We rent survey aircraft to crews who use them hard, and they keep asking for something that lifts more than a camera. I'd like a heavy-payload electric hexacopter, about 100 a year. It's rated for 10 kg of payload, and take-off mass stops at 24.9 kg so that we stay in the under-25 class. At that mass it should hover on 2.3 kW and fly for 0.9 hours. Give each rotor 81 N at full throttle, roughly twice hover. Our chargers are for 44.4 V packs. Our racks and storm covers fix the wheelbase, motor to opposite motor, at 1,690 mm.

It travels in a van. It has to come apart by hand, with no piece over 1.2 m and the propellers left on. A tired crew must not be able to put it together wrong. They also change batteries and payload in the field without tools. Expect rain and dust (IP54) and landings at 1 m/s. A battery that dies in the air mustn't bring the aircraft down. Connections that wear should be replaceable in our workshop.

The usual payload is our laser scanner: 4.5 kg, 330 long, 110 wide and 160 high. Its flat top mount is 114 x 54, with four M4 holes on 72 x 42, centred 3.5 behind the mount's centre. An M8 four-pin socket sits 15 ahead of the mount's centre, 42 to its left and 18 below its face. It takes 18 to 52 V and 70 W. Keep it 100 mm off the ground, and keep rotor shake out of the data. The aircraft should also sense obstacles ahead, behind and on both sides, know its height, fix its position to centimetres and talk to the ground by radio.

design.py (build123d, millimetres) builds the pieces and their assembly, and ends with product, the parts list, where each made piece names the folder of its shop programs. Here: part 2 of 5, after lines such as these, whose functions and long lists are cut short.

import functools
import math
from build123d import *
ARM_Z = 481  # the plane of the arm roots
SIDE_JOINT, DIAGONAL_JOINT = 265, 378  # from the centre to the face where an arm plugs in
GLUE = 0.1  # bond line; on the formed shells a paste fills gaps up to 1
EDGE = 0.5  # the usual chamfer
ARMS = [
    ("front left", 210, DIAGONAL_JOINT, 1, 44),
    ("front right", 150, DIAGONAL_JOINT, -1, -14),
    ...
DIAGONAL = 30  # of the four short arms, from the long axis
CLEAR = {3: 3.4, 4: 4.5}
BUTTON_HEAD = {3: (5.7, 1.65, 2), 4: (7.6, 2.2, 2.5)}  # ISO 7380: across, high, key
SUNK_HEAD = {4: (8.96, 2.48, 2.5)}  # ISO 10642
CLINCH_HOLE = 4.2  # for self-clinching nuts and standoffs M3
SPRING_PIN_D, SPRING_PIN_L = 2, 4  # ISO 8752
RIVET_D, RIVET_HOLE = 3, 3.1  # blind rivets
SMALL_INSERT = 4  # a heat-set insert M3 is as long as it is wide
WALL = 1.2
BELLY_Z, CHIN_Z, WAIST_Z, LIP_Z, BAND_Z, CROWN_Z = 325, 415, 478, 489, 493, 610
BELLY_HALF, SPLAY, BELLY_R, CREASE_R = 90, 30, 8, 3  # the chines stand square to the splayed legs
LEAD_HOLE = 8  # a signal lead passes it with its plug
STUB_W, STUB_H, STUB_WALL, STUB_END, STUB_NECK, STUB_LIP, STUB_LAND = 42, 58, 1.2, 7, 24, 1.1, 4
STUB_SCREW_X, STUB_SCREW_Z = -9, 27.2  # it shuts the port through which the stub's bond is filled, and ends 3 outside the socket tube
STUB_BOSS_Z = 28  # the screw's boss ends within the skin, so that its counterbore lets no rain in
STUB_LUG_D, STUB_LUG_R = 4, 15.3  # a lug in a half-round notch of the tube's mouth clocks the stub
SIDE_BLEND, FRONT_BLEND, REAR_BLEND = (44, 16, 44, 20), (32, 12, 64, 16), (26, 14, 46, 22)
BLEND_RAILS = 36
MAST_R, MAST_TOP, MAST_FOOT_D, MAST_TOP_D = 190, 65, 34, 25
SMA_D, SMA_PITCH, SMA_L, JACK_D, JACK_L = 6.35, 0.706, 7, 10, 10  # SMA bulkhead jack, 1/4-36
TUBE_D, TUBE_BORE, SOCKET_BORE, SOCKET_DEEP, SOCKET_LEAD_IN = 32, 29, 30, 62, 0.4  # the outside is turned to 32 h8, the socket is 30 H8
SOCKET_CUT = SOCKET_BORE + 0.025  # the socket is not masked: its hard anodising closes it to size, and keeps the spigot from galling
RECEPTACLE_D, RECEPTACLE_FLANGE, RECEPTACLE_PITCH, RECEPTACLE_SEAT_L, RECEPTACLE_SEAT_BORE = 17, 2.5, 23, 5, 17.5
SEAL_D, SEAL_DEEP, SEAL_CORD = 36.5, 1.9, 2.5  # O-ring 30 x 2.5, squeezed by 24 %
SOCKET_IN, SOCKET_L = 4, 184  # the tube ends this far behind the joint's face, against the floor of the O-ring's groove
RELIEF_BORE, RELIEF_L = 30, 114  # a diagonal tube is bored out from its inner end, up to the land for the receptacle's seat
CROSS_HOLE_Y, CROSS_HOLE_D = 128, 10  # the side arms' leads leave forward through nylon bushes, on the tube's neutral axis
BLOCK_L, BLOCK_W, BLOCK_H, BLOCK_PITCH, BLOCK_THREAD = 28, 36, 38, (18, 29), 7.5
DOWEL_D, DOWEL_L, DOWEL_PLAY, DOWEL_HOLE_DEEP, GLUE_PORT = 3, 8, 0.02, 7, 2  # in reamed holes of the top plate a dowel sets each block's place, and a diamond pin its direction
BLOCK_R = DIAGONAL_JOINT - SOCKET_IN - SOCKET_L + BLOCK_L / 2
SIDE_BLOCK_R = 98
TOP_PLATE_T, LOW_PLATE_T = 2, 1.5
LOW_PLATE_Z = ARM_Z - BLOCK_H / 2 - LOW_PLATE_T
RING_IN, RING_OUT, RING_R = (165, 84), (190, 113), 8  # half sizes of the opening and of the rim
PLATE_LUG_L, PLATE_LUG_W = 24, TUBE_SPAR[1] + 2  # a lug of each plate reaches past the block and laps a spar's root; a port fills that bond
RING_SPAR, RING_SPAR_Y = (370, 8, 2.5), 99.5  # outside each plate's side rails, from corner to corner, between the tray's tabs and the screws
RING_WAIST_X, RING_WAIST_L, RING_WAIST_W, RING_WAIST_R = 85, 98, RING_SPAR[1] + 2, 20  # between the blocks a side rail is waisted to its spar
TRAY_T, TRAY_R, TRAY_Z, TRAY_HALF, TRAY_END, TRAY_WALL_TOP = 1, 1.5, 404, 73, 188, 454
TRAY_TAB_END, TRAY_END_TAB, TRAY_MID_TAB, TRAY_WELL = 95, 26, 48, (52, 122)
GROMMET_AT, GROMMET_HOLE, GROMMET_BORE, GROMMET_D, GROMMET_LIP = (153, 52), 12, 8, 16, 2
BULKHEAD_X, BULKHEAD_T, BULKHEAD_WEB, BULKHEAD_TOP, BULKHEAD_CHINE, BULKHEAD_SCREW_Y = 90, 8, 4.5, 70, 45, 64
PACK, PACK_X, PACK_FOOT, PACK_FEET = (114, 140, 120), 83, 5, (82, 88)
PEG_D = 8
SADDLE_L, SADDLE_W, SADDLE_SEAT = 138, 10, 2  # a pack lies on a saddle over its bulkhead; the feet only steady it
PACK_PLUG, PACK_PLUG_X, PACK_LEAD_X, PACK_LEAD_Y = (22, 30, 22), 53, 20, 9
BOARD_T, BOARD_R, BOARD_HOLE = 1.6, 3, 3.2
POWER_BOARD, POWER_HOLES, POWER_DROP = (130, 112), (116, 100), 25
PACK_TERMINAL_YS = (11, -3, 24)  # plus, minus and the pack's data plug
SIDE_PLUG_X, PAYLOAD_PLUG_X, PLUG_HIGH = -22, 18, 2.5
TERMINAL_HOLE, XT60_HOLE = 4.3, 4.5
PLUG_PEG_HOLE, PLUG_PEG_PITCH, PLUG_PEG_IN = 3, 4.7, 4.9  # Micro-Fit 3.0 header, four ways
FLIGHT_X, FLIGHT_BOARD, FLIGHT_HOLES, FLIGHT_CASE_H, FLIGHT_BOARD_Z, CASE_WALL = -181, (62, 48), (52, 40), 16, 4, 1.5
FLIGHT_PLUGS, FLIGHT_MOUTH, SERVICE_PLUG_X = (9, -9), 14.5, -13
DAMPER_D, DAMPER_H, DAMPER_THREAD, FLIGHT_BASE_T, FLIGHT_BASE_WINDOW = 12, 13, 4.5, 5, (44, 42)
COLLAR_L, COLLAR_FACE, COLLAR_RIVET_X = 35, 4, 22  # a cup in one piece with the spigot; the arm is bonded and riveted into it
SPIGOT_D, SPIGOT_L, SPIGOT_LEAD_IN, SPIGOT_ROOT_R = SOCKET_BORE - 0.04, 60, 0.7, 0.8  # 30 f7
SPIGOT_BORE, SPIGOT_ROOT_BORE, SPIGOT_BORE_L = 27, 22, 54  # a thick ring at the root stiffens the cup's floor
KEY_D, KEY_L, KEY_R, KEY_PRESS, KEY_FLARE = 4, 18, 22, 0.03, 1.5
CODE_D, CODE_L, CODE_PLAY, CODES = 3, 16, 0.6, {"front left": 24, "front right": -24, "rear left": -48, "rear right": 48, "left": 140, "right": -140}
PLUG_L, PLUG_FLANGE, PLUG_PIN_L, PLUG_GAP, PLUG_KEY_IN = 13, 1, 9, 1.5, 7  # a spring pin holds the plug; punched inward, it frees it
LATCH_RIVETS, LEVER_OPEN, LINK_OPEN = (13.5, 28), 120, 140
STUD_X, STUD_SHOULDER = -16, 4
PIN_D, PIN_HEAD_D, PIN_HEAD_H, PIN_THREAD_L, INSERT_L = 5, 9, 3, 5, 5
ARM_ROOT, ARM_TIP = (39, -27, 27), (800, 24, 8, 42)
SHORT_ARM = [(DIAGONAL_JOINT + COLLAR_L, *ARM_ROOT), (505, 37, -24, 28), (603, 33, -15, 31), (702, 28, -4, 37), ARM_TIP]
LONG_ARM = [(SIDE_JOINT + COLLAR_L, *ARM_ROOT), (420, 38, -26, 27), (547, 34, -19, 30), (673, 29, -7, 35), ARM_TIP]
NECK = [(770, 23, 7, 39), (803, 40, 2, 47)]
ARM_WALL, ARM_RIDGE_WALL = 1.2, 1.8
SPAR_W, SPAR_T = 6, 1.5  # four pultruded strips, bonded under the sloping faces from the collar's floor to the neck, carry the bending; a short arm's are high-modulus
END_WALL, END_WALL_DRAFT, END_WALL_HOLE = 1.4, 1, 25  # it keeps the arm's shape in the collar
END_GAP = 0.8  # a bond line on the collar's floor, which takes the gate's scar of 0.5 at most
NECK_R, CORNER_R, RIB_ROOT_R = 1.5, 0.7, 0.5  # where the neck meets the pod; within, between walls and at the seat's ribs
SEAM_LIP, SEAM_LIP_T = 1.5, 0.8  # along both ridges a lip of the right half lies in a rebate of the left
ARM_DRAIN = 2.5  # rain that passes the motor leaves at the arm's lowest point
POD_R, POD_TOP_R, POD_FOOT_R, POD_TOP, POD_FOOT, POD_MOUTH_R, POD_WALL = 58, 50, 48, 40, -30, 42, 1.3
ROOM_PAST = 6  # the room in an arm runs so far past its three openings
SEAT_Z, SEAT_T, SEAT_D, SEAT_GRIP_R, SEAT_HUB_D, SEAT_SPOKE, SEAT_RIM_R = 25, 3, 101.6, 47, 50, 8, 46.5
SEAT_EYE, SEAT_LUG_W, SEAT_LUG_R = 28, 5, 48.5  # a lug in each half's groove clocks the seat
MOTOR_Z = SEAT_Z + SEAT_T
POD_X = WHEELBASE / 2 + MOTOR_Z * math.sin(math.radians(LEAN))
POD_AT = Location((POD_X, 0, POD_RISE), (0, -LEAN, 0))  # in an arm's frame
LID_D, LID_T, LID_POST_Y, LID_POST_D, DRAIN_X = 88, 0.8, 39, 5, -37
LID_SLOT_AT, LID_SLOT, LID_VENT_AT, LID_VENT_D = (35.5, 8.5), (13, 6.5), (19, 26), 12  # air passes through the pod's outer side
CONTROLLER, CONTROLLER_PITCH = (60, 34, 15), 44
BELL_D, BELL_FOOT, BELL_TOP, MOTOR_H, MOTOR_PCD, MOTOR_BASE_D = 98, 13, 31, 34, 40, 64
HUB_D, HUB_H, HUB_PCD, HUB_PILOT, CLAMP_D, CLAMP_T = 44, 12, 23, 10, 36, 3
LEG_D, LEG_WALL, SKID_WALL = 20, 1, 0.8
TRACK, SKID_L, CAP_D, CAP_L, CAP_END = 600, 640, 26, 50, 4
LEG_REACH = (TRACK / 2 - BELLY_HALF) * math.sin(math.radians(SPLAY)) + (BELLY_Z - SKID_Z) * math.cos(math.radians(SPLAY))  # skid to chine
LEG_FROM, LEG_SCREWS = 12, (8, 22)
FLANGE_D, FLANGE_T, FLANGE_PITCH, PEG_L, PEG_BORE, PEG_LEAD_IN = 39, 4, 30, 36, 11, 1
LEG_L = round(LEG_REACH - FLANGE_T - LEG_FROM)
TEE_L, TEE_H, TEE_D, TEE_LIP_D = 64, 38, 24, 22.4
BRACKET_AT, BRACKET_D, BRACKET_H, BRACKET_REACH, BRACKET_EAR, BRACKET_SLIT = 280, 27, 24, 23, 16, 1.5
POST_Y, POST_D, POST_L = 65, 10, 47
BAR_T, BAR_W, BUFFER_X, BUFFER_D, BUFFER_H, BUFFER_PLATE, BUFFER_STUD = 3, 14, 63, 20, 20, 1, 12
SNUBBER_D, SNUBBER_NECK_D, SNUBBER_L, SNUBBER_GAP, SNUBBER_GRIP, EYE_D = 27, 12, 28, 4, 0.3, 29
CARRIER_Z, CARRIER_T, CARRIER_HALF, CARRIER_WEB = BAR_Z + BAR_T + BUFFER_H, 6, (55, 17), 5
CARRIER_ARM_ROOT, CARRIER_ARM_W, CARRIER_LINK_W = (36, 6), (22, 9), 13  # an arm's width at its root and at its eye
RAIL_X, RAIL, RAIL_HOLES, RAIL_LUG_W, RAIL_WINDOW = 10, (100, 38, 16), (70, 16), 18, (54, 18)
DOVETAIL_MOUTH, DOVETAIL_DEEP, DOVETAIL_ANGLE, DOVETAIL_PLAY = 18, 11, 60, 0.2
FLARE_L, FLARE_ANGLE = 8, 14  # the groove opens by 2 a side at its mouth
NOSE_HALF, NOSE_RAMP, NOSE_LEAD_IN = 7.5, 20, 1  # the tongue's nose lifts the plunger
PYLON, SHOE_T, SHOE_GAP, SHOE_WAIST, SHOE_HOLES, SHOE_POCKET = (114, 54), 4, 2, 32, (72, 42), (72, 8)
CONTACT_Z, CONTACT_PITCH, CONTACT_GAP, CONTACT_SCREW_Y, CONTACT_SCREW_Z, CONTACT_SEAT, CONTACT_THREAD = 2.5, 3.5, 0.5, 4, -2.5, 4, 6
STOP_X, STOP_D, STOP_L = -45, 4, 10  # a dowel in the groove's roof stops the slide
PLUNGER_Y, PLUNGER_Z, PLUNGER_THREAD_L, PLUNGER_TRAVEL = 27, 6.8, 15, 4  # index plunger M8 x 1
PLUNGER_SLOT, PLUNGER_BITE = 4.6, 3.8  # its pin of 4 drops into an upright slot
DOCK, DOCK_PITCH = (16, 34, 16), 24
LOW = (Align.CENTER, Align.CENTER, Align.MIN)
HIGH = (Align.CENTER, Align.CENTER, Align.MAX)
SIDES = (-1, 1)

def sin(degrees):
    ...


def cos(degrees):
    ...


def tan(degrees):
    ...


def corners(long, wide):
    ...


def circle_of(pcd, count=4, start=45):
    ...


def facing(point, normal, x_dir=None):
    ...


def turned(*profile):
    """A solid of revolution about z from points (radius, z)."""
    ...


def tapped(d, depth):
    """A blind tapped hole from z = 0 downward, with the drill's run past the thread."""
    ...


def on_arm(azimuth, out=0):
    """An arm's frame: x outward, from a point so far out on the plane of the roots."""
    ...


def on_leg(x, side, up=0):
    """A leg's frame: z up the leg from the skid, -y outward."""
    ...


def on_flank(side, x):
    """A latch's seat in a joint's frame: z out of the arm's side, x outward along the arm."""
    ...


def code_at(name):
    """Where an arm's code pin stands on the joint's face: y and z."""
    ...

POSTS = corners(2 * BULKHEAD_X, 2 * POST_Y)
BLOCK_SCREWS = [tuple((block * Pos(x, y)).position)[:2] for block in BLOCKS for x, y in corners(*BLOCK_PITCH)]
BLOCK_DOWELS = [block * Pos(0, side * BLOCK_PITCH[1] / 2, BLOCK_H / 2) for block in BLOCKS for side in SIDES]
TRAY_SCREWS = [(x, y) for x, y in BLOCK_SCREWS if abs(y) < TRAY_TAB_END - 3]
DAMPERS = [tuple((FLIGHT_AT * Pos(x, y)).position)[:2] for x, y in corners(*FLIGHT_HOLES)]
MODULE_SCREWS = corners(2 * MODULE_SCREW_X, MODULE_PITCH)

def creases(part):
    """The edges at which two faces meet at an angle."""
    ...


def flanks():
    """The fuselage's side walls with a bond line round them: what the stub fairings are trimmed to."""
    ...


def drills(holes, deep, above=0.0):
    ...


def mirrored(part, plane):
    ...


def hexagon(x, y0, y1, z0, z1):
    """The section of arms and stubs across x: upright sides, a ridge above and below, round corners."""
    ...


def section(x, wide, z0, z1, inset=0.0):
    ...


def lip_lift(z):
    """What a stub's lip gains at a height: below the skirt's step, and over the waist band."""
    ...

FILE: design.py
def flare(wall, reach, start, inset):
    """A stub's body: straight from start to its neck, then lofted along rails that curve out onto the wall."""
    rim = section(-STUB_NECK, STUB_W, -STUB_H / 2, STUB_H / 2, inset).outer_wire()
    necks, roots, feet, normals = [rim.position_at(k / BLEND_RAILS) for k in range(BLEND_RAILS)], [], [], []
    for neck in necks:
        root, normal = wall.find_intersection_points(Axis(neck, (-1, 0, 0)))[0]
        y, z, _ = Vector(neck.Y / STUB_W, neck.Z / STUB_H).normalized()
        wide = reach[0 if y > 0 else 2] * y * y + reach[1 if z > 0 else 3] * z * z - STUB_LAND * (inset > 0)
        along = Vector(-(y * normal.Y + z * normal.Z) / normal.X, y, z).normalized()
        foot = wall.find_intersection_points(Axis(root + along * wide + normal * STUB_W, -normal))[0][0]
        roots.append(root + normal * (STUB_LIP - inset))
        feet.append(foot + normal * (STUB_LIP - 1.8 * inset + lip_lift(foot.Z) * (inset == 0)))
        normals.append(normal)
    for _ in range(4):
        roots, normals = ([(a + 2 * b + c) / 4 for a, b, c in zip(ring[-1:] + ring, ring, ring[1:] + ring)] for ring in (roots, normals))
    roots = [Vector(root.X, neck.Y, neck.Z) for root, neck in zip(roots, necks)]
    rails = [Edge.make_bezier(neck, 0.6 * root + 0.4 * neck, 0.65 * root + 0.35 * foot + normal * (foot - root).length / 20, foot) for neck, root, foot, normal in zip(necks, roots, feet, normals)]
    rings = [[Vector(start, neck.Y, neck.Z) for neck in necks], *([rail.position_at(k / 8) for rail in rails] for k in range(9)), [foot - (10 - 6 * inset) * normal for foot, normal in zip(feet, normals)]]
    mouth, *loops, buried = (Wire(Edge.make_spline(ring, periodic=True, parameters=list(range(BLEND_RAILS + 1)))) for ring in rings)
    heart = Vertex((sum(roots, Vector()) - (STUB_H - 8 * inset) * sum(normals, Vector())) / BLEND_RAILS)
    skins = [Shell.make_loft(wires) for wires in ([mouth, loops[0]], loops, [loops[-1], buried], [buried, heart])]
    return Solid(Shell([Face(mouth), *(face for skin in skins for face in skin.faces())]))


def stub(name, reach):
    """A fairing that blends a socket tube into the fuselage; built on the joint's face, x outward."""
    azimuth, joint = next(arm[1:3] for arm in ARMS if arm[0] == name)
    wall = on_arm(azimuth, joint).inverse() * flanks()
    key_deep, code_deep, slot = KEY_L - COLLAR_FACE + 1, CODE_L - COLLAR_FACE + 1, (KEY_D + 0.3) / 2
    with BuildPart() as fairing:
        add(flare(wall, reach, 0, 0))
        add(flare(wall, reach, -STUB_END, STUB_WALL), mode=Mode.SUBTRACT)
        add(wall, mode=Mode.SUBTRACT)
        Box(STUB_NECK - 1, STUB_W - STUB_WALL, 2 * INSERT_L + 2, align=(Align.MAX, Align.CENTER, Align.CENTER))  # pads for the hook studs
        Box(SMALL_INSERT + 1 - STUB_SCREW_X, 2 * SMALL_INSERT + 1, STUB_BOSS_Z, align=(Align.MAX, Align.CENTER, Align.MIN))  # boss for the screw
        Box(key_deep + 1.5, KEY_D + 4, STUB_H / 2 - STUB_WALL - 0.2, align=(Align.MAX, Align.CENTER, Align.MAX))  # the pins' holes are blind, and let no rain in
        with BuildSketch(Plane.YZ):
            with Locations(code_at(name)):
                Circle(CODE_D / 2 + 2.2)
        extrude(amount=-code_deep - 1.5)
        with BuildSketch(Plane.YZ.offset(-SOCKET_IN)):
            Circle(TUBE_D / 2 + GLUE)
        extrude(amount=-STUB_NECK, mode=Mode.SUBTRACT)
        with Locations((-SOCKET_IN, 0, -STUB_LUG_R)):
            Cylinder(STUB_LUG_D / 2, STUB_WALL, align=HIGH)
        with Locations(Rot(0, 90, 0)):
            CounterBoreHole(SOCKET_BORE / 2 + 0.2, SEAL_D / 2, SEAL_DEEP, SOCKET_IN + 1)
        with BuildSketch(Plane.XY.offset(-KEY_R)):  # a flared radial slot for the key: it only clocks the arm
            half = [(0, slot + KEY_FLARE), (-KEY_FLARE, slot), (-key_deep, slot)]
            Polygon(*half, *[(x, -y) for x, y in reversed(half)], align=None)
        extrude(amount=KEY_D / 2 + 0.6, both=True, mode=Mode.SUBTRACT)
        with Locations(facing((0, *code_at(name)), (1, 0, 0))):
            CounterSinkHole((CODE_D + CODE_PLAY) / 2, (CODE_D + CODE_PLAY) / 2 + EDGE, code_deep, 90)
        with Locations(*[on_flank(side, STUD_X) for side in SIDES]):
            Hole(INSERT_L / 2, 2 * INSERT_L)
        with Locations((STUB_SCREW_X, 0, STUB_SCREW_Z)):
            Cylinder(BUTTON_HEAD[3][0] / 2 + 0.3, STUB_END, align=LOW, mode=Mode.SUBTRACT)
            CounterBoreHole(CLEAR[3] / 2, SMALL_INSERT / 2, SMALL_INSERT + 1, STUB_H / 2)
    return fairing.part


@functools.cache
def make_front_left_stub():
    with BuildPart() as fairing:
        add(stub("front left", FRONT_BLEND))
        with Locations((-STUB_NECK - 2, STUB_WALL - STUB_W / 2 + 0.2, 1)):  # a doubler where the blend turns tightly
            Box(12, 1.6, 22)
    return fairing.part


def make_front_right_stub():
    return mirrored(make_front_left_stub(), Plane.XZ)


@functools.cache
def make_rear_right_stub():
    return stub("rear right", REAR_BLEND)


def make_rear_left_stub():
    return mirrored(make_rear_right_stub(), Plane.XZ)


@functools.cache
def make_left_stub():
    foot = STUB_H / 2 - 8
    with BuildPart() as fairing:
        add(stub("left", SIDE_BLEND))
        with Locations((MAST_R - SIDE_JOINT, 0)):  # the antenna's mast
            add(turned((0, foot), (MAST_FOOT_D / 2, foot), (MAST_TOP_D / 2 + 1, STUB_H / 2 + 10), (MAST_TOP_D / 2, MAST_TOP), (0, MAST_TOP)))
            add(turned((0, foot - 1), (MAST_FOOT_D / 2 - 2, foot - 1), (MAST_TOP_D / 2 - 1, STUB_H / 2 + 9), (MAST_TOP_D / 2 - 2, MAST_TOP - JACK_L), (JACK_D / 2 + GLUE, MAST_TOP - JACK_L), (JACK_D / 2 + GLUE, MAST_TOP), (0, MAST_TOP)), mode=Mode.SUBTRACT)
            with Locations((-MAST_FOOT_D / 2, 0, foot)):  # way for its lead
                Box(MAST_FOOT_D / 2, LEAD_HOLE, LEAD_HOLE, mode=Mode.SUBTRACT)
    return fairing.part


def make_right_stub():
    return mirrored(make_left_stub(), Plane.XZ)


# ================================================================ frame
def bored_tube(length, both_ends):
    """A socket tube along z, its mouth at z = 0."""
    r, bore, seat = TUBE_D / 2, TUBE_BORE / 2, SOCKET_CUT / 2
    mouth = [(bore, -SOCKET_DEEP), (seat, -SOCKET_DEEP), (seat, -SOCKET_LEAD_IN), (seat + SOCKET_LEAD_IN, 0), (r, 0)]
    far = [(x, -length - z) for x, z in reversed(mouth)] if both_ends else [(r, -length), (bore, -length)]
    return turned(*mouth, *far)


CROSS_L = 2 * (SIDE_JOINT - SOCKET_IN)
RECEPTACLE_AT = SOCKET_IN + SOCKET_DEEP  # the step in the tube, from the joint's face


def socket_holes(to_block):
    """The holes at a socket, in its joint's frame: the notch for the stub's lug, and on the neutral axis those for the pins of receptacle seat and block."""
    pins = [(facing((-x, TUBE_D / 2, 0), (0, 1, 0)), SPRING_PIN_D) for x in (RECEPTACLE_AT + RECEPTACLE_SEAT_L / 2, to_block)]
    return [(facing((-SOCKET_IN, 0, -TUBE_D / 2), (0, 0, -1)), STUB_LUG_D + 0.2), *pins]


def socket_tube_holes():
    here = (Pos(-SOCKET_IN, 0) * Plane.YZ.location).inverse()
    return [(here * at, d) for at, d in socket_holes(DIAGONAL_JOINT - BLOCK_R)]


def make_socket_tube():
    with BuildPart() as tube:
        add(bored_tube(SOCKET_L, False))
        with Locations((0, 0, -SOCKET_L)):
            Cylinder(RELIEF_BORE / 2, RELIEF_L, align=LOW, mode=Mode.SUBTRACT)
        add(drills(socket_tube_holes(), TUBE_D / 4, 1), mode=Mode.SUBTRACT)
    return tube.part


CROSS_AT = on_arm(90, SIDE_JOINT - SOCKET_IN) * Plane.YZ.location
CROSS_OUTLETS = [facing((-TUBE_D / 2, side * CROSS_HOLE_Y, ARM_Z), (-1, 0, 0)) for side in SIDES]


def cross_tube_holes():
    holes = [(on_arm(azimuth, joint) * at, d) for _, azimuth, joint, *_ in ARMS[4:] for at, d in socket_holes(SIDE_JOINT - SIDE_BLOCK_R)]
    holes += [(at, CROSS_HOLE_D) for at in CROSS_OUTLETS]
    return [(CROSS_AT.inverse() * at, d) for at, d in holes]


def make_cross_tube():
    """One tube takes both side arms and carries their moment across the fuselage."""
    with BuildPart() as tube:
        add(bored_tube(CROSS_L, True))
        add(drills(cross_tube_holes(), TUBE_D / 4, 1), mode=Mode.SUBTRACT)
    return tube.part


RECEPTACLE_HOLES = [(0, side * RECEPTACLE_PITCH / 2) for side in SIDES]
SEAT_PIN_AT = facing((TUBE_BORE / 2 - GLUE, 0, -RECEPTACLE_SEAT_L / 2), (1, 0, 0))


def make_receptacle_seat():
    """Bonded and pinned in a socket tube, its face level with the step at z = 0."""
    bore, r = RECEPTACLE_SEAT_BORE / 2, TUBE_BORE / 2 - GLUE
    with BuildPart() as seat:
        add(turned((bore, 0), (bore, -RECEPTACLE_SEAT_L), (r - EDGE, -RECEPTACLE_SEAT_L), (r, EDGE - RECEPTACLE_SEAT_L), (r, 0)))
        with Locations(*RECEPTACLE_HOLES):
            Hole(3 / 2)  # M3
        with Locations(SEAT_PIN_AT):
            Hole(SPRING_PIN_D / 2, r)
    return seat.part


BLOCK_PIN_AT, BLOCK_PORT_AT = (facing((0, side * BLOCK_W / 2, 0), (0, side, 0)) for side in (1, -1))
BLOCK_DOWEL_HOLES = [(0, side * BLOCK_PITCH[1] / 2, BLOCK_H / 2) for side in SIDES]


def make_socket_block():
    with BuildPart() as block:
        Box(BLOCK_L, BLOCK_W, BLOCK_H)
        Cylinder((TUBE_D + GLUE) / 2, BLOCK_L, rotation=(0, 90, 0), mode=Mode.SUBTRACT)
        chamfer(block.edges().filter_by(GeomType.CIRCLE), EDGE)
        for turn in (0, 180):
            with Locations(Rot(turn, 0, 0)):
                with Locations(*[(x, y, BLOCK_H / 2) for x, y in corners(*BLOCK_PITCH)]):
                    add(tapped(3, BLOCK_THREAD), mode=Mode.SUBTRACT)
        with Locations(BLOCK_PIN_AT):  # a pin sets the tube's depth and turn
            Hole(SPRING_PIN_D / 2, BLOCK_W / 2)
        with Locations(BLOCK_PORT_AT):  # the bond is filled when the frame stands screwed and pinned
            Hole(GLUE_PORT / 2, BLOCK_W / 2)
        with Locations(*BLOCK_DOWEL_HOLES):
            Hole((DOWEL_D - KEY_PRESS) / 2, DOWEL_HOLE_DEEP)
    return block.part


def ring_outline(seat):
    face = on_arm(DIAGONAL, BLOCK_R + BLOCK_L / 2)
    lug = [(1, BLOCK_W / 2 + 1), (PLATE_LUG_L, PLATE_LUG_W / 2)]
    pad = [tuple((face * Pos(x, side * y)).position)[:2] for side in SIDES for x, y in lug[::-side]]
    port = (face * Pos(PLATE_LUG_L / 2, 0)).position
    quarter = [(RING_OUT[0], RING_IN[1] - 16), *pad, (RING_IN[0] - 16, RING_OUT[1])]
    half = [*quarter, *[(-x, y) for x, y in reversed(quarter)]]
    with BuildSketch() as ring:
        with BuildLine():
            FilletPolyline(*half, *[(x, -y) for x, y in reversed(half)], radius=3, close=True)
        make_face()
        RectangleRounded(2 * RING_IN[0], 2 * RING_IN[1], RING_R, mode=Mode.SUBTRACT)
        with Locations(*corners(2 * RING_WAIST_X, 2 * RING_SPAR_Y)):
            with GridLocations(0, RING_WAIST_W + 2 * RING_WAIST_R, 1, 2):
                SlotCenterToCenter(RING_WAIST_L, 2 * RING_WAIST_R, mode=Mode.SUBTRACT)
        with Locations(*corners(2 * port.X, 2 * port.Y)):
            Circle(GLUE_PORT / 2, mode=Mode.SUBTRACT)
        if seat:  # two arms across the front rail carry the flight computer
            with Locations(*[(FLIGHT_X, side * FLIGHT_HOLES[0] / 2) for side in SIDES]):
                SlotCenterToCenter(FLIGHT_HOLES[1], DAMPER_D)
        with Locations(*BLOCK_SCREWS, *DAMPERS * seat):
            Circle(CLEAR[3] / 2, mode=Mode.SUBTRACT)
    return ring.sketch


PLATE_DOWELS = [Pos(0, 0, TOP_PLATE_T - ARM_Z - BLOCK_H / 2) * at for at in BLOCK_DOWELS]


def make_top_plate():
    with BuildPart() as plate:
        extrude(ring_outline(True), TOP_PLATE_T)
        with Locations(*PLATE_DOWELS):
            Hole((DOWEL_D + DOWEL_PLAY) / 2)
    return plate.part


def make_lower_plate():
    with BuildPart() as plate:
        extrude(ring_outline(False), LOW_PLATE_T)
    return plate.part


TRAY_H = LOW_PLATE_Z - TRAY_Z
TRAY_TABS = [(-TRAY_END, TRAY_END_TAB - TRAY_END), (-TRAY_MID_TAB / 2, TRAY_MID_TAB / 2), (TRAY_END - TRAY_END_TAB, TRAY_END)]
TRAY_WALL_WINDOWS = [(x * at, 25, long, 30) for x in SIDES for at, long in ((42, 40), (112, 52), (164, 32))]  # x, height, long, high
TRAY_WINDOW_R = 6
GROMMETS = corners(2 * GROMMET_AT[0], 2 * GROMMET_AT[1])


def tray_floor_cuts():
    with BuildSketch() as cuts:
        with Locations(*GROMMETS):
            Circle(GROMMET_HOLE / 2)
        with Locations(*corners(*POWER_HOLES), *MODULE_SCREWS):
            Circle(CLINCH_HOLE / 2)
        RectangleRounded(*TRAY_WELL, 8)  # a driver reaches the packs' terminals through it
        for side in SIDES:
            with Locations((side * 58, 0), (side * 120, 0)):
                RectangleRounded(44, 66, 8)
            with Locations((side * PACK_X, 0)):
                with Locations(*corners(*PACK_FEET)):
                    Circle(PEG_D / 2 + 0.5)
            with Locations(*[(side * BULKHEAD_X, y * BULKHEAD_SCREW_Y) for y in (-1, 0, 1)]):
                Circle(CLEAR[3] / 2)
    return cuts.sketch


def make_battery_tray():
    """A hat section: it hangs from the socket blocks, guides the packs and carries the bulkheads."""
    t, inner = TRAY_T, TRAY_HALF - TRAY_T
    with BuildPart() as tray:
        with BuildSketch(Plane.YZ) as hat:
            half = [(TRAY_HALF, 0), (TRAY_HALF, TRAY_H - t), (TRAY_TAB_END, TRAY_H - t), (TRAY_TAB_END, TRAY_H), (inner, TRAY_H), (inner, t)]
            Polygon(*half, *[(-y, z) for y, z in reversed(half)], align=None)
            for bends, radius in ((half[0:1] + half[4:5], TRAY_R + t), (half[1:2] + half[5:6], TRAY_R)):
                fillet([v for v in hat.vertices() if any(math.dist((abs(v.X), v.Y), p) < 1e-3 for p in bends)], radius)
        extrude(amount=TRAY_END, both=True)
        with BuildSketch(Plane.XZ):
            for (_, x0), (x1, _) in zip(TRAY_TABS, TRAY_TABS[1:]):
                with Locations(((x0 + x1) / 2, TRAY_WALL_TOP - TRAY_Z)):
                    Rectangle(x1 - x0, TRAY_H, align=(Align.CENTER, Align.MIN))
            for x, z, long, high in TRAY_WALL_WINDOWS:
                with Locations((x, z)):
                    RectangleRounded(long, high, TRAY_WINDOW_R)
        extrude(amount=TRAY_TAB_END + 1, both=True, mode=Mode.SUBTRACT)
        extrude(tray_floor_cuts(), t, mode=Mode.SUBTRACT)
        with Locations(*[(x, y, TRAY_H) for x, y in TRAY_SCREWS]):
            Hole(CLEAR[3] / 2, t)
    return tray.part


def make_pack_saddle():
    """Under the bulkhead's own screws, it leads a pack's weight past the tray's floor."""
    with BuildPart() as saddle:
        with BuildSketch():
            SlotOverall(SADDLE_L, SADDLE_W, rotation=90)
        extrude(amount=PACK_FOOT)
        with Locations(*[(0, y * BULKHEAD_SCREW_Y, PACK_FOOT) for y in (-1, 0, 1)]):
            CounterBoreHole(CLEAR[3] / 2, BUTTON_HEAD[3][0] / 2 + 0.4, PACK_FOOT - SADDLE_SEAT)
    return saddle.part

def bulkhead_outline():
    """Drawn as it stands across the fuselage, from the belly's outer face upward."""
    foot, top, web = BELLY_HALF - WALL * tan(SPLAY / 2), TRAY_Z - BELLY_Z, BULKHEAD_WEB
    tip = (foot + (BULKHEAD_CHINE - 1) * cos(SPLAY), WALL + (BULKHEAD_CHINE - 1) * sin(SPLAY))
    half = [(foot, WALL), tip, (tip[0] - 16 * sin(SPLAY), tip[1] + 16 * cos(SPLAY)), (BULKHEAD_TOP, top)]
    low, high = WALL + web, top - web
    windows = [[(-POST_Y + 12, low), (POST_Y - 12, low), (0, high - 10)]]
    for side in SIDES:
        inner = [(7, high), (BULKHEAD_SCREW_Y - 4, high), (BULKHEAD_SCREW_Y - 2, high - 14), (BULKHEAD_SCREW_Y - 2, low + 18), (BULKHEAD_SCREW_Y - 5, low + 2), (7, high - 11)]
        outer = [(POST_Y + 5, low), (foot - 4, low), (foot - 2, low + 16), (tip[0] - 19, tip[1] + 13), (POST_Y + 4, high - 2), (POST_Y + 2, high - 18), (POST_Y + 2, low + 18)]
        windows += [[(side * y, z) for y, z in window] for window in (inner, outer)]  # the upright between them is waisted between its threads
    with BuildSketch() as outline:
        Polygon(*half, *[(-y, z) for y, z in reversed(half)], align=None)
        fillet(outline.vertices().group_by(Axis.Y)[0], BELLY_R)
        fillet([v for v in outline.vertices() if v.Y > tip[1] - 1], 2)
        for points in windows:
            with BuildSketch(mode=Mode.SUBTRACT) as window:
                with BuildLine():
                    FilletPolyline(*points, radius=3.5, close=True)
                make_face()
    return outline.sketch


def bulkhead_taps():
    """The tapped holes in its edges: a frame on the edge with z outward, thread, depth."""
    here = Plane((BULKHEAD_X, 0, BELLY_Z), x_dir=(0, 1, 0), z_dir=(1, 0, 0)).location.inverse()
    taps = [(on_leg(BULKHEAD_X, side, LEG_REACH + WALL) * Pos(0, y * FLANGE_PITCH / 2) * Rot(180, 0, 0), 4, 9) for side in SIDES for y in SIDES]
    taps += [(Location((BULKHEAD_X, side * POST_Y, BELLY_Z + WALL), (180, 0, 0)), 4, 10) for side in SIDES]
    taps += [(Pos(BULKHEAD_X, y * BULKHEAD_SCREW_Y, TRAY_Z), 3, 6.5) for y in (-1, 0, 1)]
    return [(here * at, d, depth) for at, d, depth in taps]


def make_bulkhead():
    """Takes two legs and two payload posts through the shell."""
    with BuildPart() as bulkhead:
        extrude(bulkhead_outline(), BULKHEAD_T / 2, both=True)
        add([at * tapped(d, depth) for at, d, depth in bulkhead_taps()], mode=Mode.SUBTRACT)
    return bulkhead.part


def board(size, holes, *more):
    with BuildPart() as bare:
        with BuildSketch():
            RectangleRounded(*size, BOARD_R)
            for points, d in ((corners(*holes), BOARD_HOLE), *more):
                with Locations(*points):
                    Circle(d / 2, mode=Mode.SUBTRACT)
        extrude(amount=BOARD_T)
    return bare.part


def make_power_board():
    """It hangs parts down, so its y is the aircraft's -y."""
    packs = [(end * PACK_LEAD_X, -y) for end in SIDES for y in PACK_TERMINAL_YS[:2]]
    drives = [(x, -y) for _, azimuth, joint, *_ in ARMS for x, y in arm_pads(azimuth, joint)[:2]]
    pegs = [(PAYLOAD_PLUG_X + side * PLUG_PEG_PITCH / 2, POWER_BOARD[1] / 2 - PLUG_PEG_IN) for side in SIDES]
    return board(POWER_BOARD, POWER_HOLES, (packs, TERMINAL_HOLE), (drives, XT60_HOLE), (pegs, PLUG_PEG_HOLE))


def make_flight_board():
    return board(FLIGHT_BOARD, FLIGHT_HOLES)


CASE = (FLIGHT_BOARD[0] + 2 * CASE_WALL + 1, FLIGHT_BOARD[1] + 2 * CASE_WALL + 1)


def flight_base_outline():
    with BuildSketch() as base:
        RectangleRounded(*CASE, 5)
        RectangleRounded(*FLIGHT_BASE_WINDOW, 5, mode=Mode.SUBTRACT)
    return base.sketch


def make_flight_base():
    """The mass that the dampers work against; stainless, so that it leaves the compass alone."""
    with BuildPart() as base:
        extrude(flight_base_outline(), FLIGHT_BASE_T)
        with Locations(*corners(*FLIGHT_HOLES)):
            Hole(CLEAR[3] / 2)
    return base.part


def make_flight_case():
    rim = FLIGHT_CASE_H - CASE_WALL
    with BuildPart() as case:
        with BuildSketch():
            RectangleRounded(*CASE, 5)
        extrude(amount=rim)
        with BuildSketch(Plane.XY.offset(CASE_WALL)):
            RectangleRounded(CASE[0] - 2 * CASE_WALL, CASE[1] - 2 * CASE_WALL, 5 - CASE_WALL)
        extrude(amount=rim, mode=Mode.SUBTRACT)
        with Locations(*corners(*FLIGHT_HOLES)):
            Cylinder(3.3, FLIGHT_BOARD_Z, align=LOW)
            Cylinder(CLEAR[3] / 2, FLIGHT_BOARD_Z, align=LOW, mode=Mode.SUBTRACT)
        with Locations((0, 0, FLIGHT_BOARD_Z + BOARD_T)):  # mouths for the plugs
            with Locations(*[(side * CASE[0] / 2, y) for side in SIDES for y in FLIGHT_PLUGS]):
                Box(2 * CASE_WALL + 1, FLIGHT_MOUTH, rim, align=LOW, mode=Mode.SUBTRACT)
            with Locations((SERVICE_PLUG_X, CASE[1] / 2)):
                Box(10, 2 * CASE_WALL + 1, rim, align=LOW, mode=Mode.SUBTRACT)
    return case.part


def make_flight_lid():
    with BuildPart() as lid:
        with BuildSketch():
            RectangleRounded(*CASE, 5)
        extrude(amount=-CASE_WALL)
        with Locations(*corners(*FLIGHT_HOLES)):
            Cylinder(3.3, FLIGHT_CASE_H - FLIGHT_BOARD_Z - BOARD_T, align=HIGH)
            Hole(CLEAR[3] / 2)
    return lid.part


# ================================================================ arms
def pod_profile(inside):
    """Half the pod's section about the motor's axis: its outer face, or the room within."""
    def wall_at(z):
        return POD_R - POD_WALL - (POD_R - POD_TOP_R) * z / POD_TOP

    if not inside:
        return [(0, POD_FOOT), (POD_MOUTH_R + 2, POD_FOOT), (POD_FOOT_R, POD_FOOT + 0.8), (POD_R, 0), (POD_TOP_R, POD_TOP - 0.3), (POD_TOP_R - POD_WALL, POD_TOP), (0, POD_TOP)]
    low, high, rib = SEAT_Z - GLUE / 2, MOTOR_Z + GLUE / 2, 1.8
    groove = [(wall_at(low - rib), low - rib), (SEAT_GRIP_R, low - rib + 0.5), (SEAT_GRIP_R, low - 0.3), (wall_at(low), low), (wall_at(high), high), (SEAT_GRIP_R, high + 0.3), (SEAT_GRIP_R, high + rib - 0.3), (wall_at(high + rib), high + rib)]
    mouth = [(0, POD_FOOT - ROOM_PAST), (POD_MOUTH_R, POD_FOOT - ROOM_PAST), (POD_MOUTH_R, POD_FOOT + 1.6), (POD_FOOT_R - 1, POD_FOOT + 2.5)]
    return [*mouth, (wall_at(0), 0), *groove, (wall_at(POD_TOP + ROOM_PAST) - 0.3, POD_TOP + ROOM_PAST), (0, POD_TOP + ROOM_PAST)]


def pod(inside):
    with BuildPart() as cup:
        with BuildSketch(Plane.XZ) as profile:
            Polygon(*pod_profile(inside), align=None)
            if inside:
                fillet([v for v in profile.vertices() if v.X > SEAT_GRIP_R + 1 and 0 < v.Y - 1 < POD_TOP], RIB_ROOT_R)
                fillet([v for v in profile.vertices() if v.X > POD_MOUTH_R + 1 and v.Y < -1], CORNER_R)
            fillet(profile.vertices().sort_by(Axis.X)[-1], 8 - POD_WALL * inside)
        revolve()
    return cup.part


def wedge(x, thick):
    """A wall across the arm, thinner toward the parting plane."""
    grow = STUB_W * tan(END_WALL_DRAFT)
    with BuildPart() as rib:
        with BuildSketch():
            Polygon((x, 0), (x - grow, -STUB_W), (x + thick + grow, -STUB_W), (x + thick, 0), (x + thick + grow, STUB_W), (x - grow, STUB_W), align=None)
        extrude(amount=STUB_H, both=True)
    return rib.part


def hollow(sections, past):
    """The sections of the room; each lies further past its own, and rises with the underside, so that the lower ridge keeps its wall."""
    rises = [0, *((b[2] - a[2]) / (b[0] - a[0]) for a, b in zip(sections, sections[1:]))]
    return [hexagon(x + past * k, ARM_WALL - wide / 2, wide / 2 - ARM_WALL, z0 + ARM_RIDGE_WALL + past * k * max(rise, 0), z1 - ARM_RIDGE_WALL) for k, ((x, wide, z0, z1), rise) in enumerate(zip(sections, rises))]


COLLAR_RIVETS = [Location((COLLAR_RIVET_X, 0, STUB_H / 2), 90), *(on_flank(side, x) for side in SIDES for x in LATCH_RIVETS)]  # in the joint's frame


@functools.cache
def arm_bodies(long):
    """An arm with its pod as a solid, and the room inside it; both about the motor's axis."""
    rows = LONG_ARM if long else SHORT_ARM
    mouth, tenon, here = rows[0][0], COLLAR_L - COLLAR_FACE, POD_AT.inverse()
    root = mouth - tenon
    with BuildPart() as outer:
        extrude(section(*rows[0]), tenon, dir=(-1, 0, 0))
        loft([section(*row) for row in rows])
        loft([section(*row) for row in NECK])
        add(wedge(root - 2, 2 + END_GAP), mode=Mode.SUBTRACT)
        add(POD_AT * pod(False))
        fillet([edge for edge in creases(outer.part) if edge.geom_type == GeomType.BSPLINE and edge.center().X > POD_X - POD_R - 5], NECK_R)
    with BuildPart() as room:
        extrude(hollow(rows, 0)[0], tenon, dir=(-1, 0, 0))
        loft(hollow(rows, 0.5))
        loft(hollow(NECK, 1))
        add(wedge(root - 1, 1 + END_GAP + END_WALL), mode=Mode.SUBTRACT)
        fillet([edge for edge in room.edges() if edge.center().X < root + 5 and abs(edge.center().Y) > 1], CORNER_R)
        with BuildSketch(Plane.YZ.offset(root - ROOM_PAST)):
            Circle(END_WALL_HOLE / 2)
        extrude(amount=2 * ROOM_PAST)
        with Locations((mouth + 1.5 * ARM_DRAIN, 0)):
            Cylinder(ARM_DRAIN / 2, STUB_H / 2, align=HIGH)
        add(drills([(Pos(mouth - COLLAR_L, 0) * at, RIVET_HOLE) for at in COLLAR_RIVETS], STUB_W / 4))
        add(POD_AT * pod(True))
        with Locations(*[POD_AT * Rot(0, 0, 90 * side) * Pos(SEAT_LUG_R, 0, SEAT_Z + SEAT_T / 2) for side in SIDES]):
            Box(POD_R - SEAT_LUG_R, SEAT_LUG_W, SEAT_T + 1, align=(Align.MIN, Align.CENTER, Align.CENTER), mode=Mode.SUBTRACT)
    return here * outer.part, here * room.part


@functools.cache
def seam(long, rebate):
    """The lips along the beam's upper and lower ridge, or the rebates that take them; about the motor's axis."""
    rows, play = LONG_ARM if long else SHORT_ARM, GLUE * rebate
    with BuildPart() as room:
        loft(hollow(rows, 0.5))
        split(bisect_by=Plane.XZ)
    middle, start, end = room.faces().filter_by(Plane.XZ)[0], rows[0][0] + 3 * ARM_DRAIN - play, NECK[0][0] - 2 + play
    with BuildPart() as strips:
        for up in SIDES:
            band = Pos(0, 0, up * (GLUE + SEAM_LIP_T + play)) * middle - Pos(0, 0, up * (-SEAM_LIP_T if rebate else GLUE)) * middle
            extrude(band, SEAM_LIP + play, dir=(0, 1, 0))
        with Locations((start, 0)):
            Box(end - start, STUB_W, 2 * STUB_H, align=(Align.MIN, Align.CENTER, Align.CENTER), mode=Mode.INTERSECT)
    return POD_AT.inverse() * strips.part


def arm_half(long, left):
    outer, room = arm_bodies(long)
    with BuildPart() as half:
        add(outer)
        add(room, mode=Mode.SUBTRACT)
        split(bisect_by=Plane.XZ, keep=Keep.BOTTOM if left else Keep.TOP)
        add(seam(long, left), mode=Mode.SUBTRACT if left else Mode.ADD)
    return half.part


def make_short_arm_right():
    return arm_half(False, False)


def make_short_arm_left():
    return arm_half(False, True)


def make_long_arm_right():
    return arm_half(True, False)


def make_long_arm_left():
    return arm_half(True, True)


def make_spar(long, up, side):
    """A straight strip as it lies bent into an arm's half, in the arm's frame."""
    rows, sections = LONG_ARM if long else SHORT_ARM, []
    for room in hollow(rows, 0.5):
        slope_edge = max(room.edges().filter_by(GeomType.LINE), key=lambda edge: up * edge.center().Z + side * edge.center().Y / 2)
        along = slope_edge.tangent_at(0.5)
        along *= math.copysign(1, along.Y)
        with BuildSketch(Plane(slope_edge.center(), x_dir=along, z_dir=(1, 0, 0))) as strip:
            with Locations((0, -up * (GLUE + SPAR_T / 2))):
                Rectangle(SPAR_W, SPAR_T)
        sections.append(strip.sketch.face())
    with BuildPart() as spar:
        loft(sections)
        extrude(sections[0], COLLAR_L - COLLAR_FACE - END_GAP - END_WALL - 2 * CORNER_R, dir=(-1, 0, 0))
        split(bisect_by=Plane.YZ.offset(NECK[0][0]), keep=Keep.BOTTOM)
    return spar.part


def collar_outlines():
    """In plan, the arm's axis along z: the outside, and the seat for the arm."""
    flat = Plane.YZ.location.inverse()
    return flat * section(0, STUB_W, -STUB_H / 2, STUB_H / 2), flat * section(0, *ARM_ROOT, -GLUE)


PLUG_PIN_AT = facing((PLUG_KEY_IN - SPIGOT_L, SPIGOT_D / 2, 0), (0, 1, 0))  # in the joint's frame


def collar_holes():
    """Across the axis: for the rivets, and for the pin that clocks the plug."""
    return [(Plane.YZ.location.inverse() * at, d) for at, d in [*((at, RIVET_HOLE) for at in COLLAR_RIVETS), (PLUG_PIN_AT, SPRING_PIN_D)]]


def make_collar():
    """Every collar has all six holes for a code pin; the arm's end wall closes the five that stay empty."""
    outside, seat = collar_outlines()
    r, step = SPIGOT_D / 2, SPIGOT_BORE_L - SPIGOT_L
    with BuildPart() as collar:
        extrude(outside, COLLAR_L, dir=(0, 0, 1))
        extrude(Pos(0, 0, COLLAR_FACE) * seat, COLLAR_L, dir=(0, 0, 1), mode=Mode.SUBTRACT)
        add(turned((0, 0), (0, -SPIGOT_L), (r - SPIGOT_LEAD_IN, -SPIGOT_L), (r, SPIGOT_LEAD_IN - SPIGOT_L), (r, 0)))
        fillet([e for e in collar.edges().filter_by(GeomType.CIRCLE) if abs(e.radius - r) < 1e-3 and abs(e.arc_center.Z) < 1e-3], SPIGOT_ROOT_R)
        add(turned((0, -SPIGOT_L), (SPIGOT_BORE / 2, -SPIGOT_L), (SPIGOT_BORE / 2, step - 1), (SPIGOT_ROOT_BORE / 2, step), (SPIGOT_ROOT_BORE / 2, COLLAR_L), (0, COLLAR_L)), mode=Mode.SUBTRACT)
        with Locations((0, -KEY_R)):
            Hole((KEY_D - KEY_PRESS) / 2, COLLAR_L)
        with Locations(*map(code_at, CODES)):
            Hole((CODE_D - KEY_PRESS) / 2, COLLAR_L)
        add(drills(collar_holes(), STUB_W / 8, 1), mode=Mode.SUBTRACT)
    return collar.part


def seat_outline():
    with BuildSketch() as seat:
        Circle(SEAT_D / 2)
        with BuildSketch(mode=Mode.SUBTRACT) as windows:
            Circle(SEAT_RIM_R)
            Circle(SEAT_HUB_D / 2, mode=Mode.SUBTRACT)
            for angle in (30, 90, 150):
                Rectangle(SEAT_D, SEAT_SPOKE, rotation=angle, mode=Mode.SUBTRACT)
            fillet(windows.vertices(), 2)
        Circle(SEAT_EYE / 2, mode=Mode.SUBTRACT)
        with Locations(*[(0, side * SEAT_D / 2) for side in SIDES]):
            Rectangle(SEAT_LUG_W + 0.3, SEAT_D - 2 * SEAT_LUG_R + 0.6, mode=Mode.SUBTRACT)
        with Locations(*circle_of(MOTOR_PCD)):
            Circle(CLEAR[4] / 2, mode=Mode.SUBTRACT)
        with Locations(*[(0, side * LID_POST_Y) for side in SIDES]):
            Circle(CLEAR[3] / 2, mode=Mode.SUBTRACT)
    return seat.sketch


def make_motor_seat():
    with BuildPart() as seat:
        extrude(seat_outline(), SEAT_T)
    return seat.part


def lid_outline():
    with BuildSketch() as lid:
        Circle(LID_D / 2)
        with Locations((DRAIN_X, 0), *[(0, side * LID_POST_Y) for side in SIDES], *[(side * CONTROLLER_PITCH / 2, 0) for side in SIDES]):
            Circle(CLEAR[3] / 2, mode=Mode.SUBTRACT)
        for side in SIDES:
            with Locations((LID_SLOT_AT[0], side * LID_SLOT_AT[1])):
                SlotOverall(*LID_SLOT, rotation=90, mode=Mode.SUBTRACT)
            with Locations((LID_VENT_AT[0], side * LID_VENT_AT[1])):
                Circle(LID_VENT_D / 2, mode=Mode.SUBTRACT)
    return lid.sketch


def make_pod_lid():
    """Closes the pod and cools the speed controller."""
    with BuildPart() as lid:
        extrude(lid_outline(), LID_T)
    return lid.part


def clamp_outline():
    with BuildSketch() as plate:
        Circle(CLAMP_D / 2)
        Circle(HUB_PILOT / 2, mode=Mode.SUBTRACT)
        with Locations(*circle_of(HUB_PCD)):
            Circle(CLEAR[4] / 2, mode=Mode.SUBTRACT)
    return plate.sketch


def make_propeller_clamp():
    with BuildPart() as plate:
        extrude(clamp_outline(), CLAMP_T)
    return plate.part


# ================================================================ landing gear
def tube(length, wall):
    with BuildPart() as stock:
        with BuildSketch():
            Circle(LEG_D / 2)
            Circle(LEG_D / 2 - wall, mode=Mode.SUBTRACT)
        extrude(amount=length)
    return stock.part


def make_skid():
    return tube(SKID_L - 2 * CAP_END, SKID_WALL)


def make_leg():
    with BuildPart() as leg:
        add(tube(LEG_L, LEG_WALL))
        with Locations(*[facing((0, -LEG_D / 2, LEG_L - down), (0, -1, 0)) for down in LEG_SCREWS]):
            Hole(CLEAR[3] / 2, LEG_D / 2)
    return leg.part


PEG_FIT = LEG_D - 2 * LEG_WALL - 0.25


def make_leg_socket():
    """A flange on the chine, with a peg that the leg slides over."""
    r, end = PEG_FIT / 2, -FLANGE_T - PEG_L
    with BuildPart() as socket:
        add(turned((PEG_BORE / 2, 0), (PEG_BORE / 2, end), (r - PEG_LEAD_IN, end), (r, end + PEG_LEAD_IN), (r, -FLANGE_T), (FLANGE_D / 2 - EDGE, -FLANGE_T), (FLANGE_D / 2, EDGE - FLANGE_T), (FLANGE_D / 2, 0)))
        with Locations(*[(0, side * FLANGE_PITCH / 2) for side in SIDES]):
            Hole(CLEAR[4] / 2, FLANGE_T)
        with Locations(*[facing((0, -r, -FLANGE_T - down), (0, -1, 0)) for down in LEG_SCREWS]):
            Hole(3 / 2, r)  # M3
    return socket.part


def make_skid_tee():
    seat = LEG_REACH - FLANGE_T - LEG_L
    with BuildPart() as tee:
        with Locations(Rot(0, 90, 0)):
            add(turned((0, -TEE_L / 2), (TEE_LIP_D / 2, -TEE_L / 2), (TEE_D / 2, -TEE_L / 3), (TEE_D / 2, TEE_L / 3), (TEE_LIP_D / 2, TEE_L / 2), (0, TEE_L / 2)))
        for z, long in ((2, 25), (11, 19), (20, 13), (29, TEE_LIP_D / 2 + 0.3), (TEE_H, TEE_LIP_D / 2 + 0.1)):  # the branch flares along the skid
            with BuildSketch(Plane.XY.offset(z)):
                Ellipse(long, TEE_LIP_D / 2)
        loft()
        Cylinder(LEG_D / 2 + GLUE, TEE_L, rotation=(0, 90, 0), mode=Mode.SUBTRACT)
        with Locations((0, 0, seat)):
            Cylinder(LEG_D / 2 + GLUE, TEE_H, align=LOW, mode=Mode.SUBTRACT)
    return tee.part


def make_skid_cap():
    """Its bore grips the skid; the closed end lies on z = 0."""
    r, bore = CAP_D / 2, LEG_D / 2 - 0.2
    with BuildPart() as cap:
        add(turned((0, 0), (r - 0.3, 0), (r, CAP_L - 10), (r - 1.5, CAP_L), (bore + 0.5, CAP_L), (bore, CAP_L - 2), (bore, CAP_END), (0, CAP_END)))
        fillet(cap.edges().filter_by(GeomType.CIRCLE).sort_by(Axis.Z)[0], 3)
    return cap.part


def make_aerial_bracket():
    """A slit collar on a rear leg, with a seat for the aerial's jack."""
    with BuildPart() as bracket:
        with BuildSketch():
            Circle(BRACKET_D / 2)
            SlotCenterPoint((BRACKET_REACH / 2, 0), (0, 0), JACK_D + 8)
            with Locations((-BRACKET_EAR + 3, 0)):
                RectangleRounded(14, 14, 2)
            Circle(LEG_D / 2 + 0.02, mode=Mode.SUBTRACT)
            Rectangle(2 * BRACKET_D, BRACKET_SLIT, align=(Align.MAX, Align.CENTER), mode=Mode.SUBTRACT)
            with Locations((BRACKET_REACH, 0)):
                Circle(JACK_D / 2 + GLUE, mode=Mode.SUBTRACT)
        extrude(amount=BRACKET_H / 2, both=True)
        with Locations(facing((-BRACKET_EAR + 1, 0, 0), (0, 1, 0))):
            Hole(CLEAR[3] / 2)
    return bracket.part


# ================================================================ payload mount
def make_payload_post():
    r, bore = POST_D / 2, CLEAR[4] / 2
    return turned((bore, 0), (r - EDGE, 0), (r, EDGE), (r, POST_L - EDGE), (r - EDGE, POST_L), (bore, POST_L))


def bar_outline():
    with BuildSketch() as bar:
        SlotCenterToCenter(2 * BULKHEAD_X, BAR_W)
        with Locations(*[(side * BULKHEAD_X, 0) for side in SIDES]):  # seats for the snubbers
            Circle(SNUBBER_D / 2)
        with Locations(*[(side * x, 0) for side in SIDES for x in (BULKHEAD_X, BUFFER_X)]):
            Circle(CLEAR[4] / 2, mode=Mode.SUBTRACT)
        SlotOverall(2 * BUFFER_X - 28, BAR_W - 8, mode=Mode.SUBTRACT)
    return bar.sketch


def make_payload_bar():
    with BuildPart() as bar:
        extrude(bar_outline(), BAR_T)
    return bar.part


def make_snubber():
    """It grips its post and stands on the bar; its cones draw from the mould."""
    bore, r, neck, shoulder = (POST_D - SNUBBER_GRIP) / 2, SNUBBER_D / 2, SNUBBER_NECK_D / 2, BUFFER_H - SNUBBER_GAP
    return turned((bore, 0), (r, 0), (r - 0.3, shoulder), (neck + 0.2, shoulder), (neck, SNUBBER_L), (bore, SNUBBER_L))


DOCK_X = RAIL_X - RAIL[0] / 2 - DOCK[0] / 2


def carrier_outline():
    (wide, narrow), reach = CARRIER_ARM_W, math.dist(CARRIER_ARM_ROOT, (BULKHEAD_X, POST_Y))
    with BuildSketch() as carrier:
        RectangleRounded(2 * CARRIER_HALF[0], 2 * CARRIER_HALF[1], 4)
        for (x, y), root in zip(POSTS, corners(2 * CARRIER_ARM_ROOT[0], 2 * CARRIER_ARM_ROOT[1])):
            with Locations(Location(root, math.degrees(math.atan2(y - root[1], x - root[0])))):
                Polygon((0, -wide / 2), (reach, -narrow / 2), (reach, narrow / 2), (0, wide / 2), align=None)
            with Locations((math.copysign(BULKHEAD_X + BUFFER_X, x) / 2, y)):  # from the eye to its buffer
                SlotCenterToCenter(BULKHEAD_X - BUFFER_X, CARRIER_LINK_W)
        with Locations(*POSTS):
            Circle(EYE_D / 2)
        crotches = [v for v in carrier.vertices() if BUFFER_X + 1 < abs(v.X) < BULKHEAD_X - EYE_D / 4 and abs(v.Y) < POST_Y]
        fillet(crotches, 2)
        fillet([v for v in carrier.vertices() if abs(v.Y) < POST_Y - 0.4 * EYE_D and abs(v.X) > BULKHEAD_X - EYE_D / 4 or abs(v.Y) < CARRIER_HALF[1] + 1], 4)
        with Locations(*POSTS):
            Circle(SNUBBER_NECK_D / 2 + SNUBBER_GAP, mode=Mode.SUBTRACT)
        with Locations(*corners(2 * BUFFER_X, 2 * POST_Y), *[(RAIL_X + x, y) for x, y in corners(*RAIL_HOLES)]):
            Circle(CLEAR[4] / 2, mode=Mode.SUBTRACT)
        with Locations((RAIL_X, 0)):
            RectangleRounded(RAIL_HOLES[0] - 18, 2 * (CARRIER_HALF[1] - CARRIER_WEB), 6, mode=Mode.SUBTRACT)
    return carrier.sketch


DOCK_SCREWS = [(DOCK_X, side * DOCK_PITCH / 2, CARRIER_T) for side in SIDES]


def make_payload_carrier():
    with BuildPart() as carrier:
        extrude(carrier_outline(), CARRIER_T)
        with Locations(*DOCK_SCREWS):
            Hole(CLEAR[3] / 2)
    return carrier.part


def dovetail(play=0.0):
    mouth = DOVETAIL_MOUTH / 2 - play
    wide, deep = mouth + (DOVETAIL_DEEP - play) / tan(DOVETAIL_ANGLE), DOVETAIL_DEEP - play
    return [(-mouth, 0), (mouth, 0), (wide, deep), (-wide, deep)]


def rail_outline():
    with BuildSketch() as outline:
        RectangleRounded(RAIL[0], RAIL[1], 2)
        Rectangle(RAIL_LUG_W, PLUNGER_Y, align=(Align.CENTER, Align.MIN))  # lug for the plunger
        fillet([v for v in outline.vertices() if abs(v.X) < RAIL_LUG_W and v.Y < PLUNGER_Y - 1], 5.5)
    return outline.sketch


FLARE_X = RAIL[0] / 2 - FLARE_L + 1


def make_payload_rail():
    with BuildPart() as rail:
        extrude(rail_outline(), RAIL[2])
        with BuildSketch(Plane.YZ):
            Polygon(*dovetail(), align=None)
        extrude(amount=RAIL[0], both=True, mode=Mode.SUBTRACT)
        for side in SIDES:  # the groove splays at its mouth
            with BuildSketch(Plane(Location((FLARE_X, 0), side * FLARE_ANGLE) * Plane.YZ.location)):
                Polygon(*dovetail(), align=None)
            extrude(amount=2 * FLARE_L, mode=Mode.SUBTRACT)
        with BuildSketch():
            SlotOverall(*RAIL_WINDOW)
        extrude(amount=RAIL[2], mode=Mode.SUBTRACT)
        with Locations((STOP_X, 0, RAIL[2])):
            Hole((STOP_D - KEY_PRESS) / 2, RAIL[2])
        with Locations(*[(x, y, RAIL[2]) for x, y in corners(*RAIL_HOLES)]):
            Hole(4 / 2, RAIL[2] - DOVETAIL_DEEP + 1)  # M4
        with Locations(facing((0, PLUNGER_Y, PLUNGER_Z), (0, 1, 0))):
            Hole(8 / 2, PLUNGER_Y)  # M8 x 1
    return rail.part


# The shoe, in the rail's frame
SHOE_NOSE, SHOE_TAIL, SHOE_Z, TONGUE_H = STOP_X + STOP_D / 2, RAIL[0] / 2, -SHOE_GAP - SHOE_T, DOVETAIL_DEEP - DOVETAIL_PLAY / 2
SHOE_X = (SHOE_NOSE + SHOE_TAIL) / 2
SHOE_SCREWS = [(SHOE_X + x, y) for x, y in corners(*SHOE_HOLES)]
TONGUE_TOP = dovetail(DOVETAIL_PLAY / 2)[2][0]
TONGUE_ROOT = TONGUE_TOP - (TONGUE_H + SHOE_GAP) / tan(DOVETAIL_ANGLE)
TONGUE_FLAT = PLUNGER_Y - PLUNGER_THREAD_L - PLUNGER_TRAVEL + PLUNGER_BITE
SLOT_Y, SLOT_Z = TONGUE_FLAT - PLUNGER_BITE + 1, PLUNGER_Z - PLUNGER_SLOT + 1
CONTACT_SCREWS = [facing((SHOE_NOSE, side * CONTACT_SCREW_Y, CONTACT_SCREW_Z), (-1, 0, 0)) for side in SIDES]


def shoe_outlines():
    """In plan: the waisted plate, and the tongue with its ramped nose and the flat for the plunger."""
    with BuildSketch() as plate:
        with Locations((SHOE_X, 0)):
            RectangleRounded(SHOE_TAIL - SHOE_NOSE, PYLON[1], 3)
            with Locations(*[(0, side * PYLON[1] / 2) for side in SIDES]):
                RectangleRounded(SHOE_HOLES[0] - 2 * SUNK_HEAD[4][0], PYLON[1] - SHOE_WAIST, 8, mode=Mode.SUBTRACT)
    left, right = ((SHOE_NOSE + (half - NOSE_HALF) / tan(NOSE_RAMP), side * half) for side, half in ((-1, TONGUE_TOP), (1, TONGUE_FLAT)))
    with BuildSketch() as tongue:
        Polygon((SHOE_NOSE, -NOSE_HALF), left, (SHOE_TAIL, left[1]), (SHOE_TAIL, right[1]), right, (SHOE_NOSE, NOSE_HALF), align=None)
    return plate.sketch, tongue.sketch


def shoe_pockets():
    """In plan: the pocket that lightens the tongue, and the slot for the plunger."""
    with BuildSketch() as pocket:
        with Locations((SHOE_X + 4, 0)):
            SlotOverall(*SHOE_POCKET)
    with BuildSketch() as slot:
        SlotCenterPoint((0, TONGUE_FLAT), (0, SLOT_Y), PLUNGER_SLOT)
    return pocket.sketch, slot.sketch
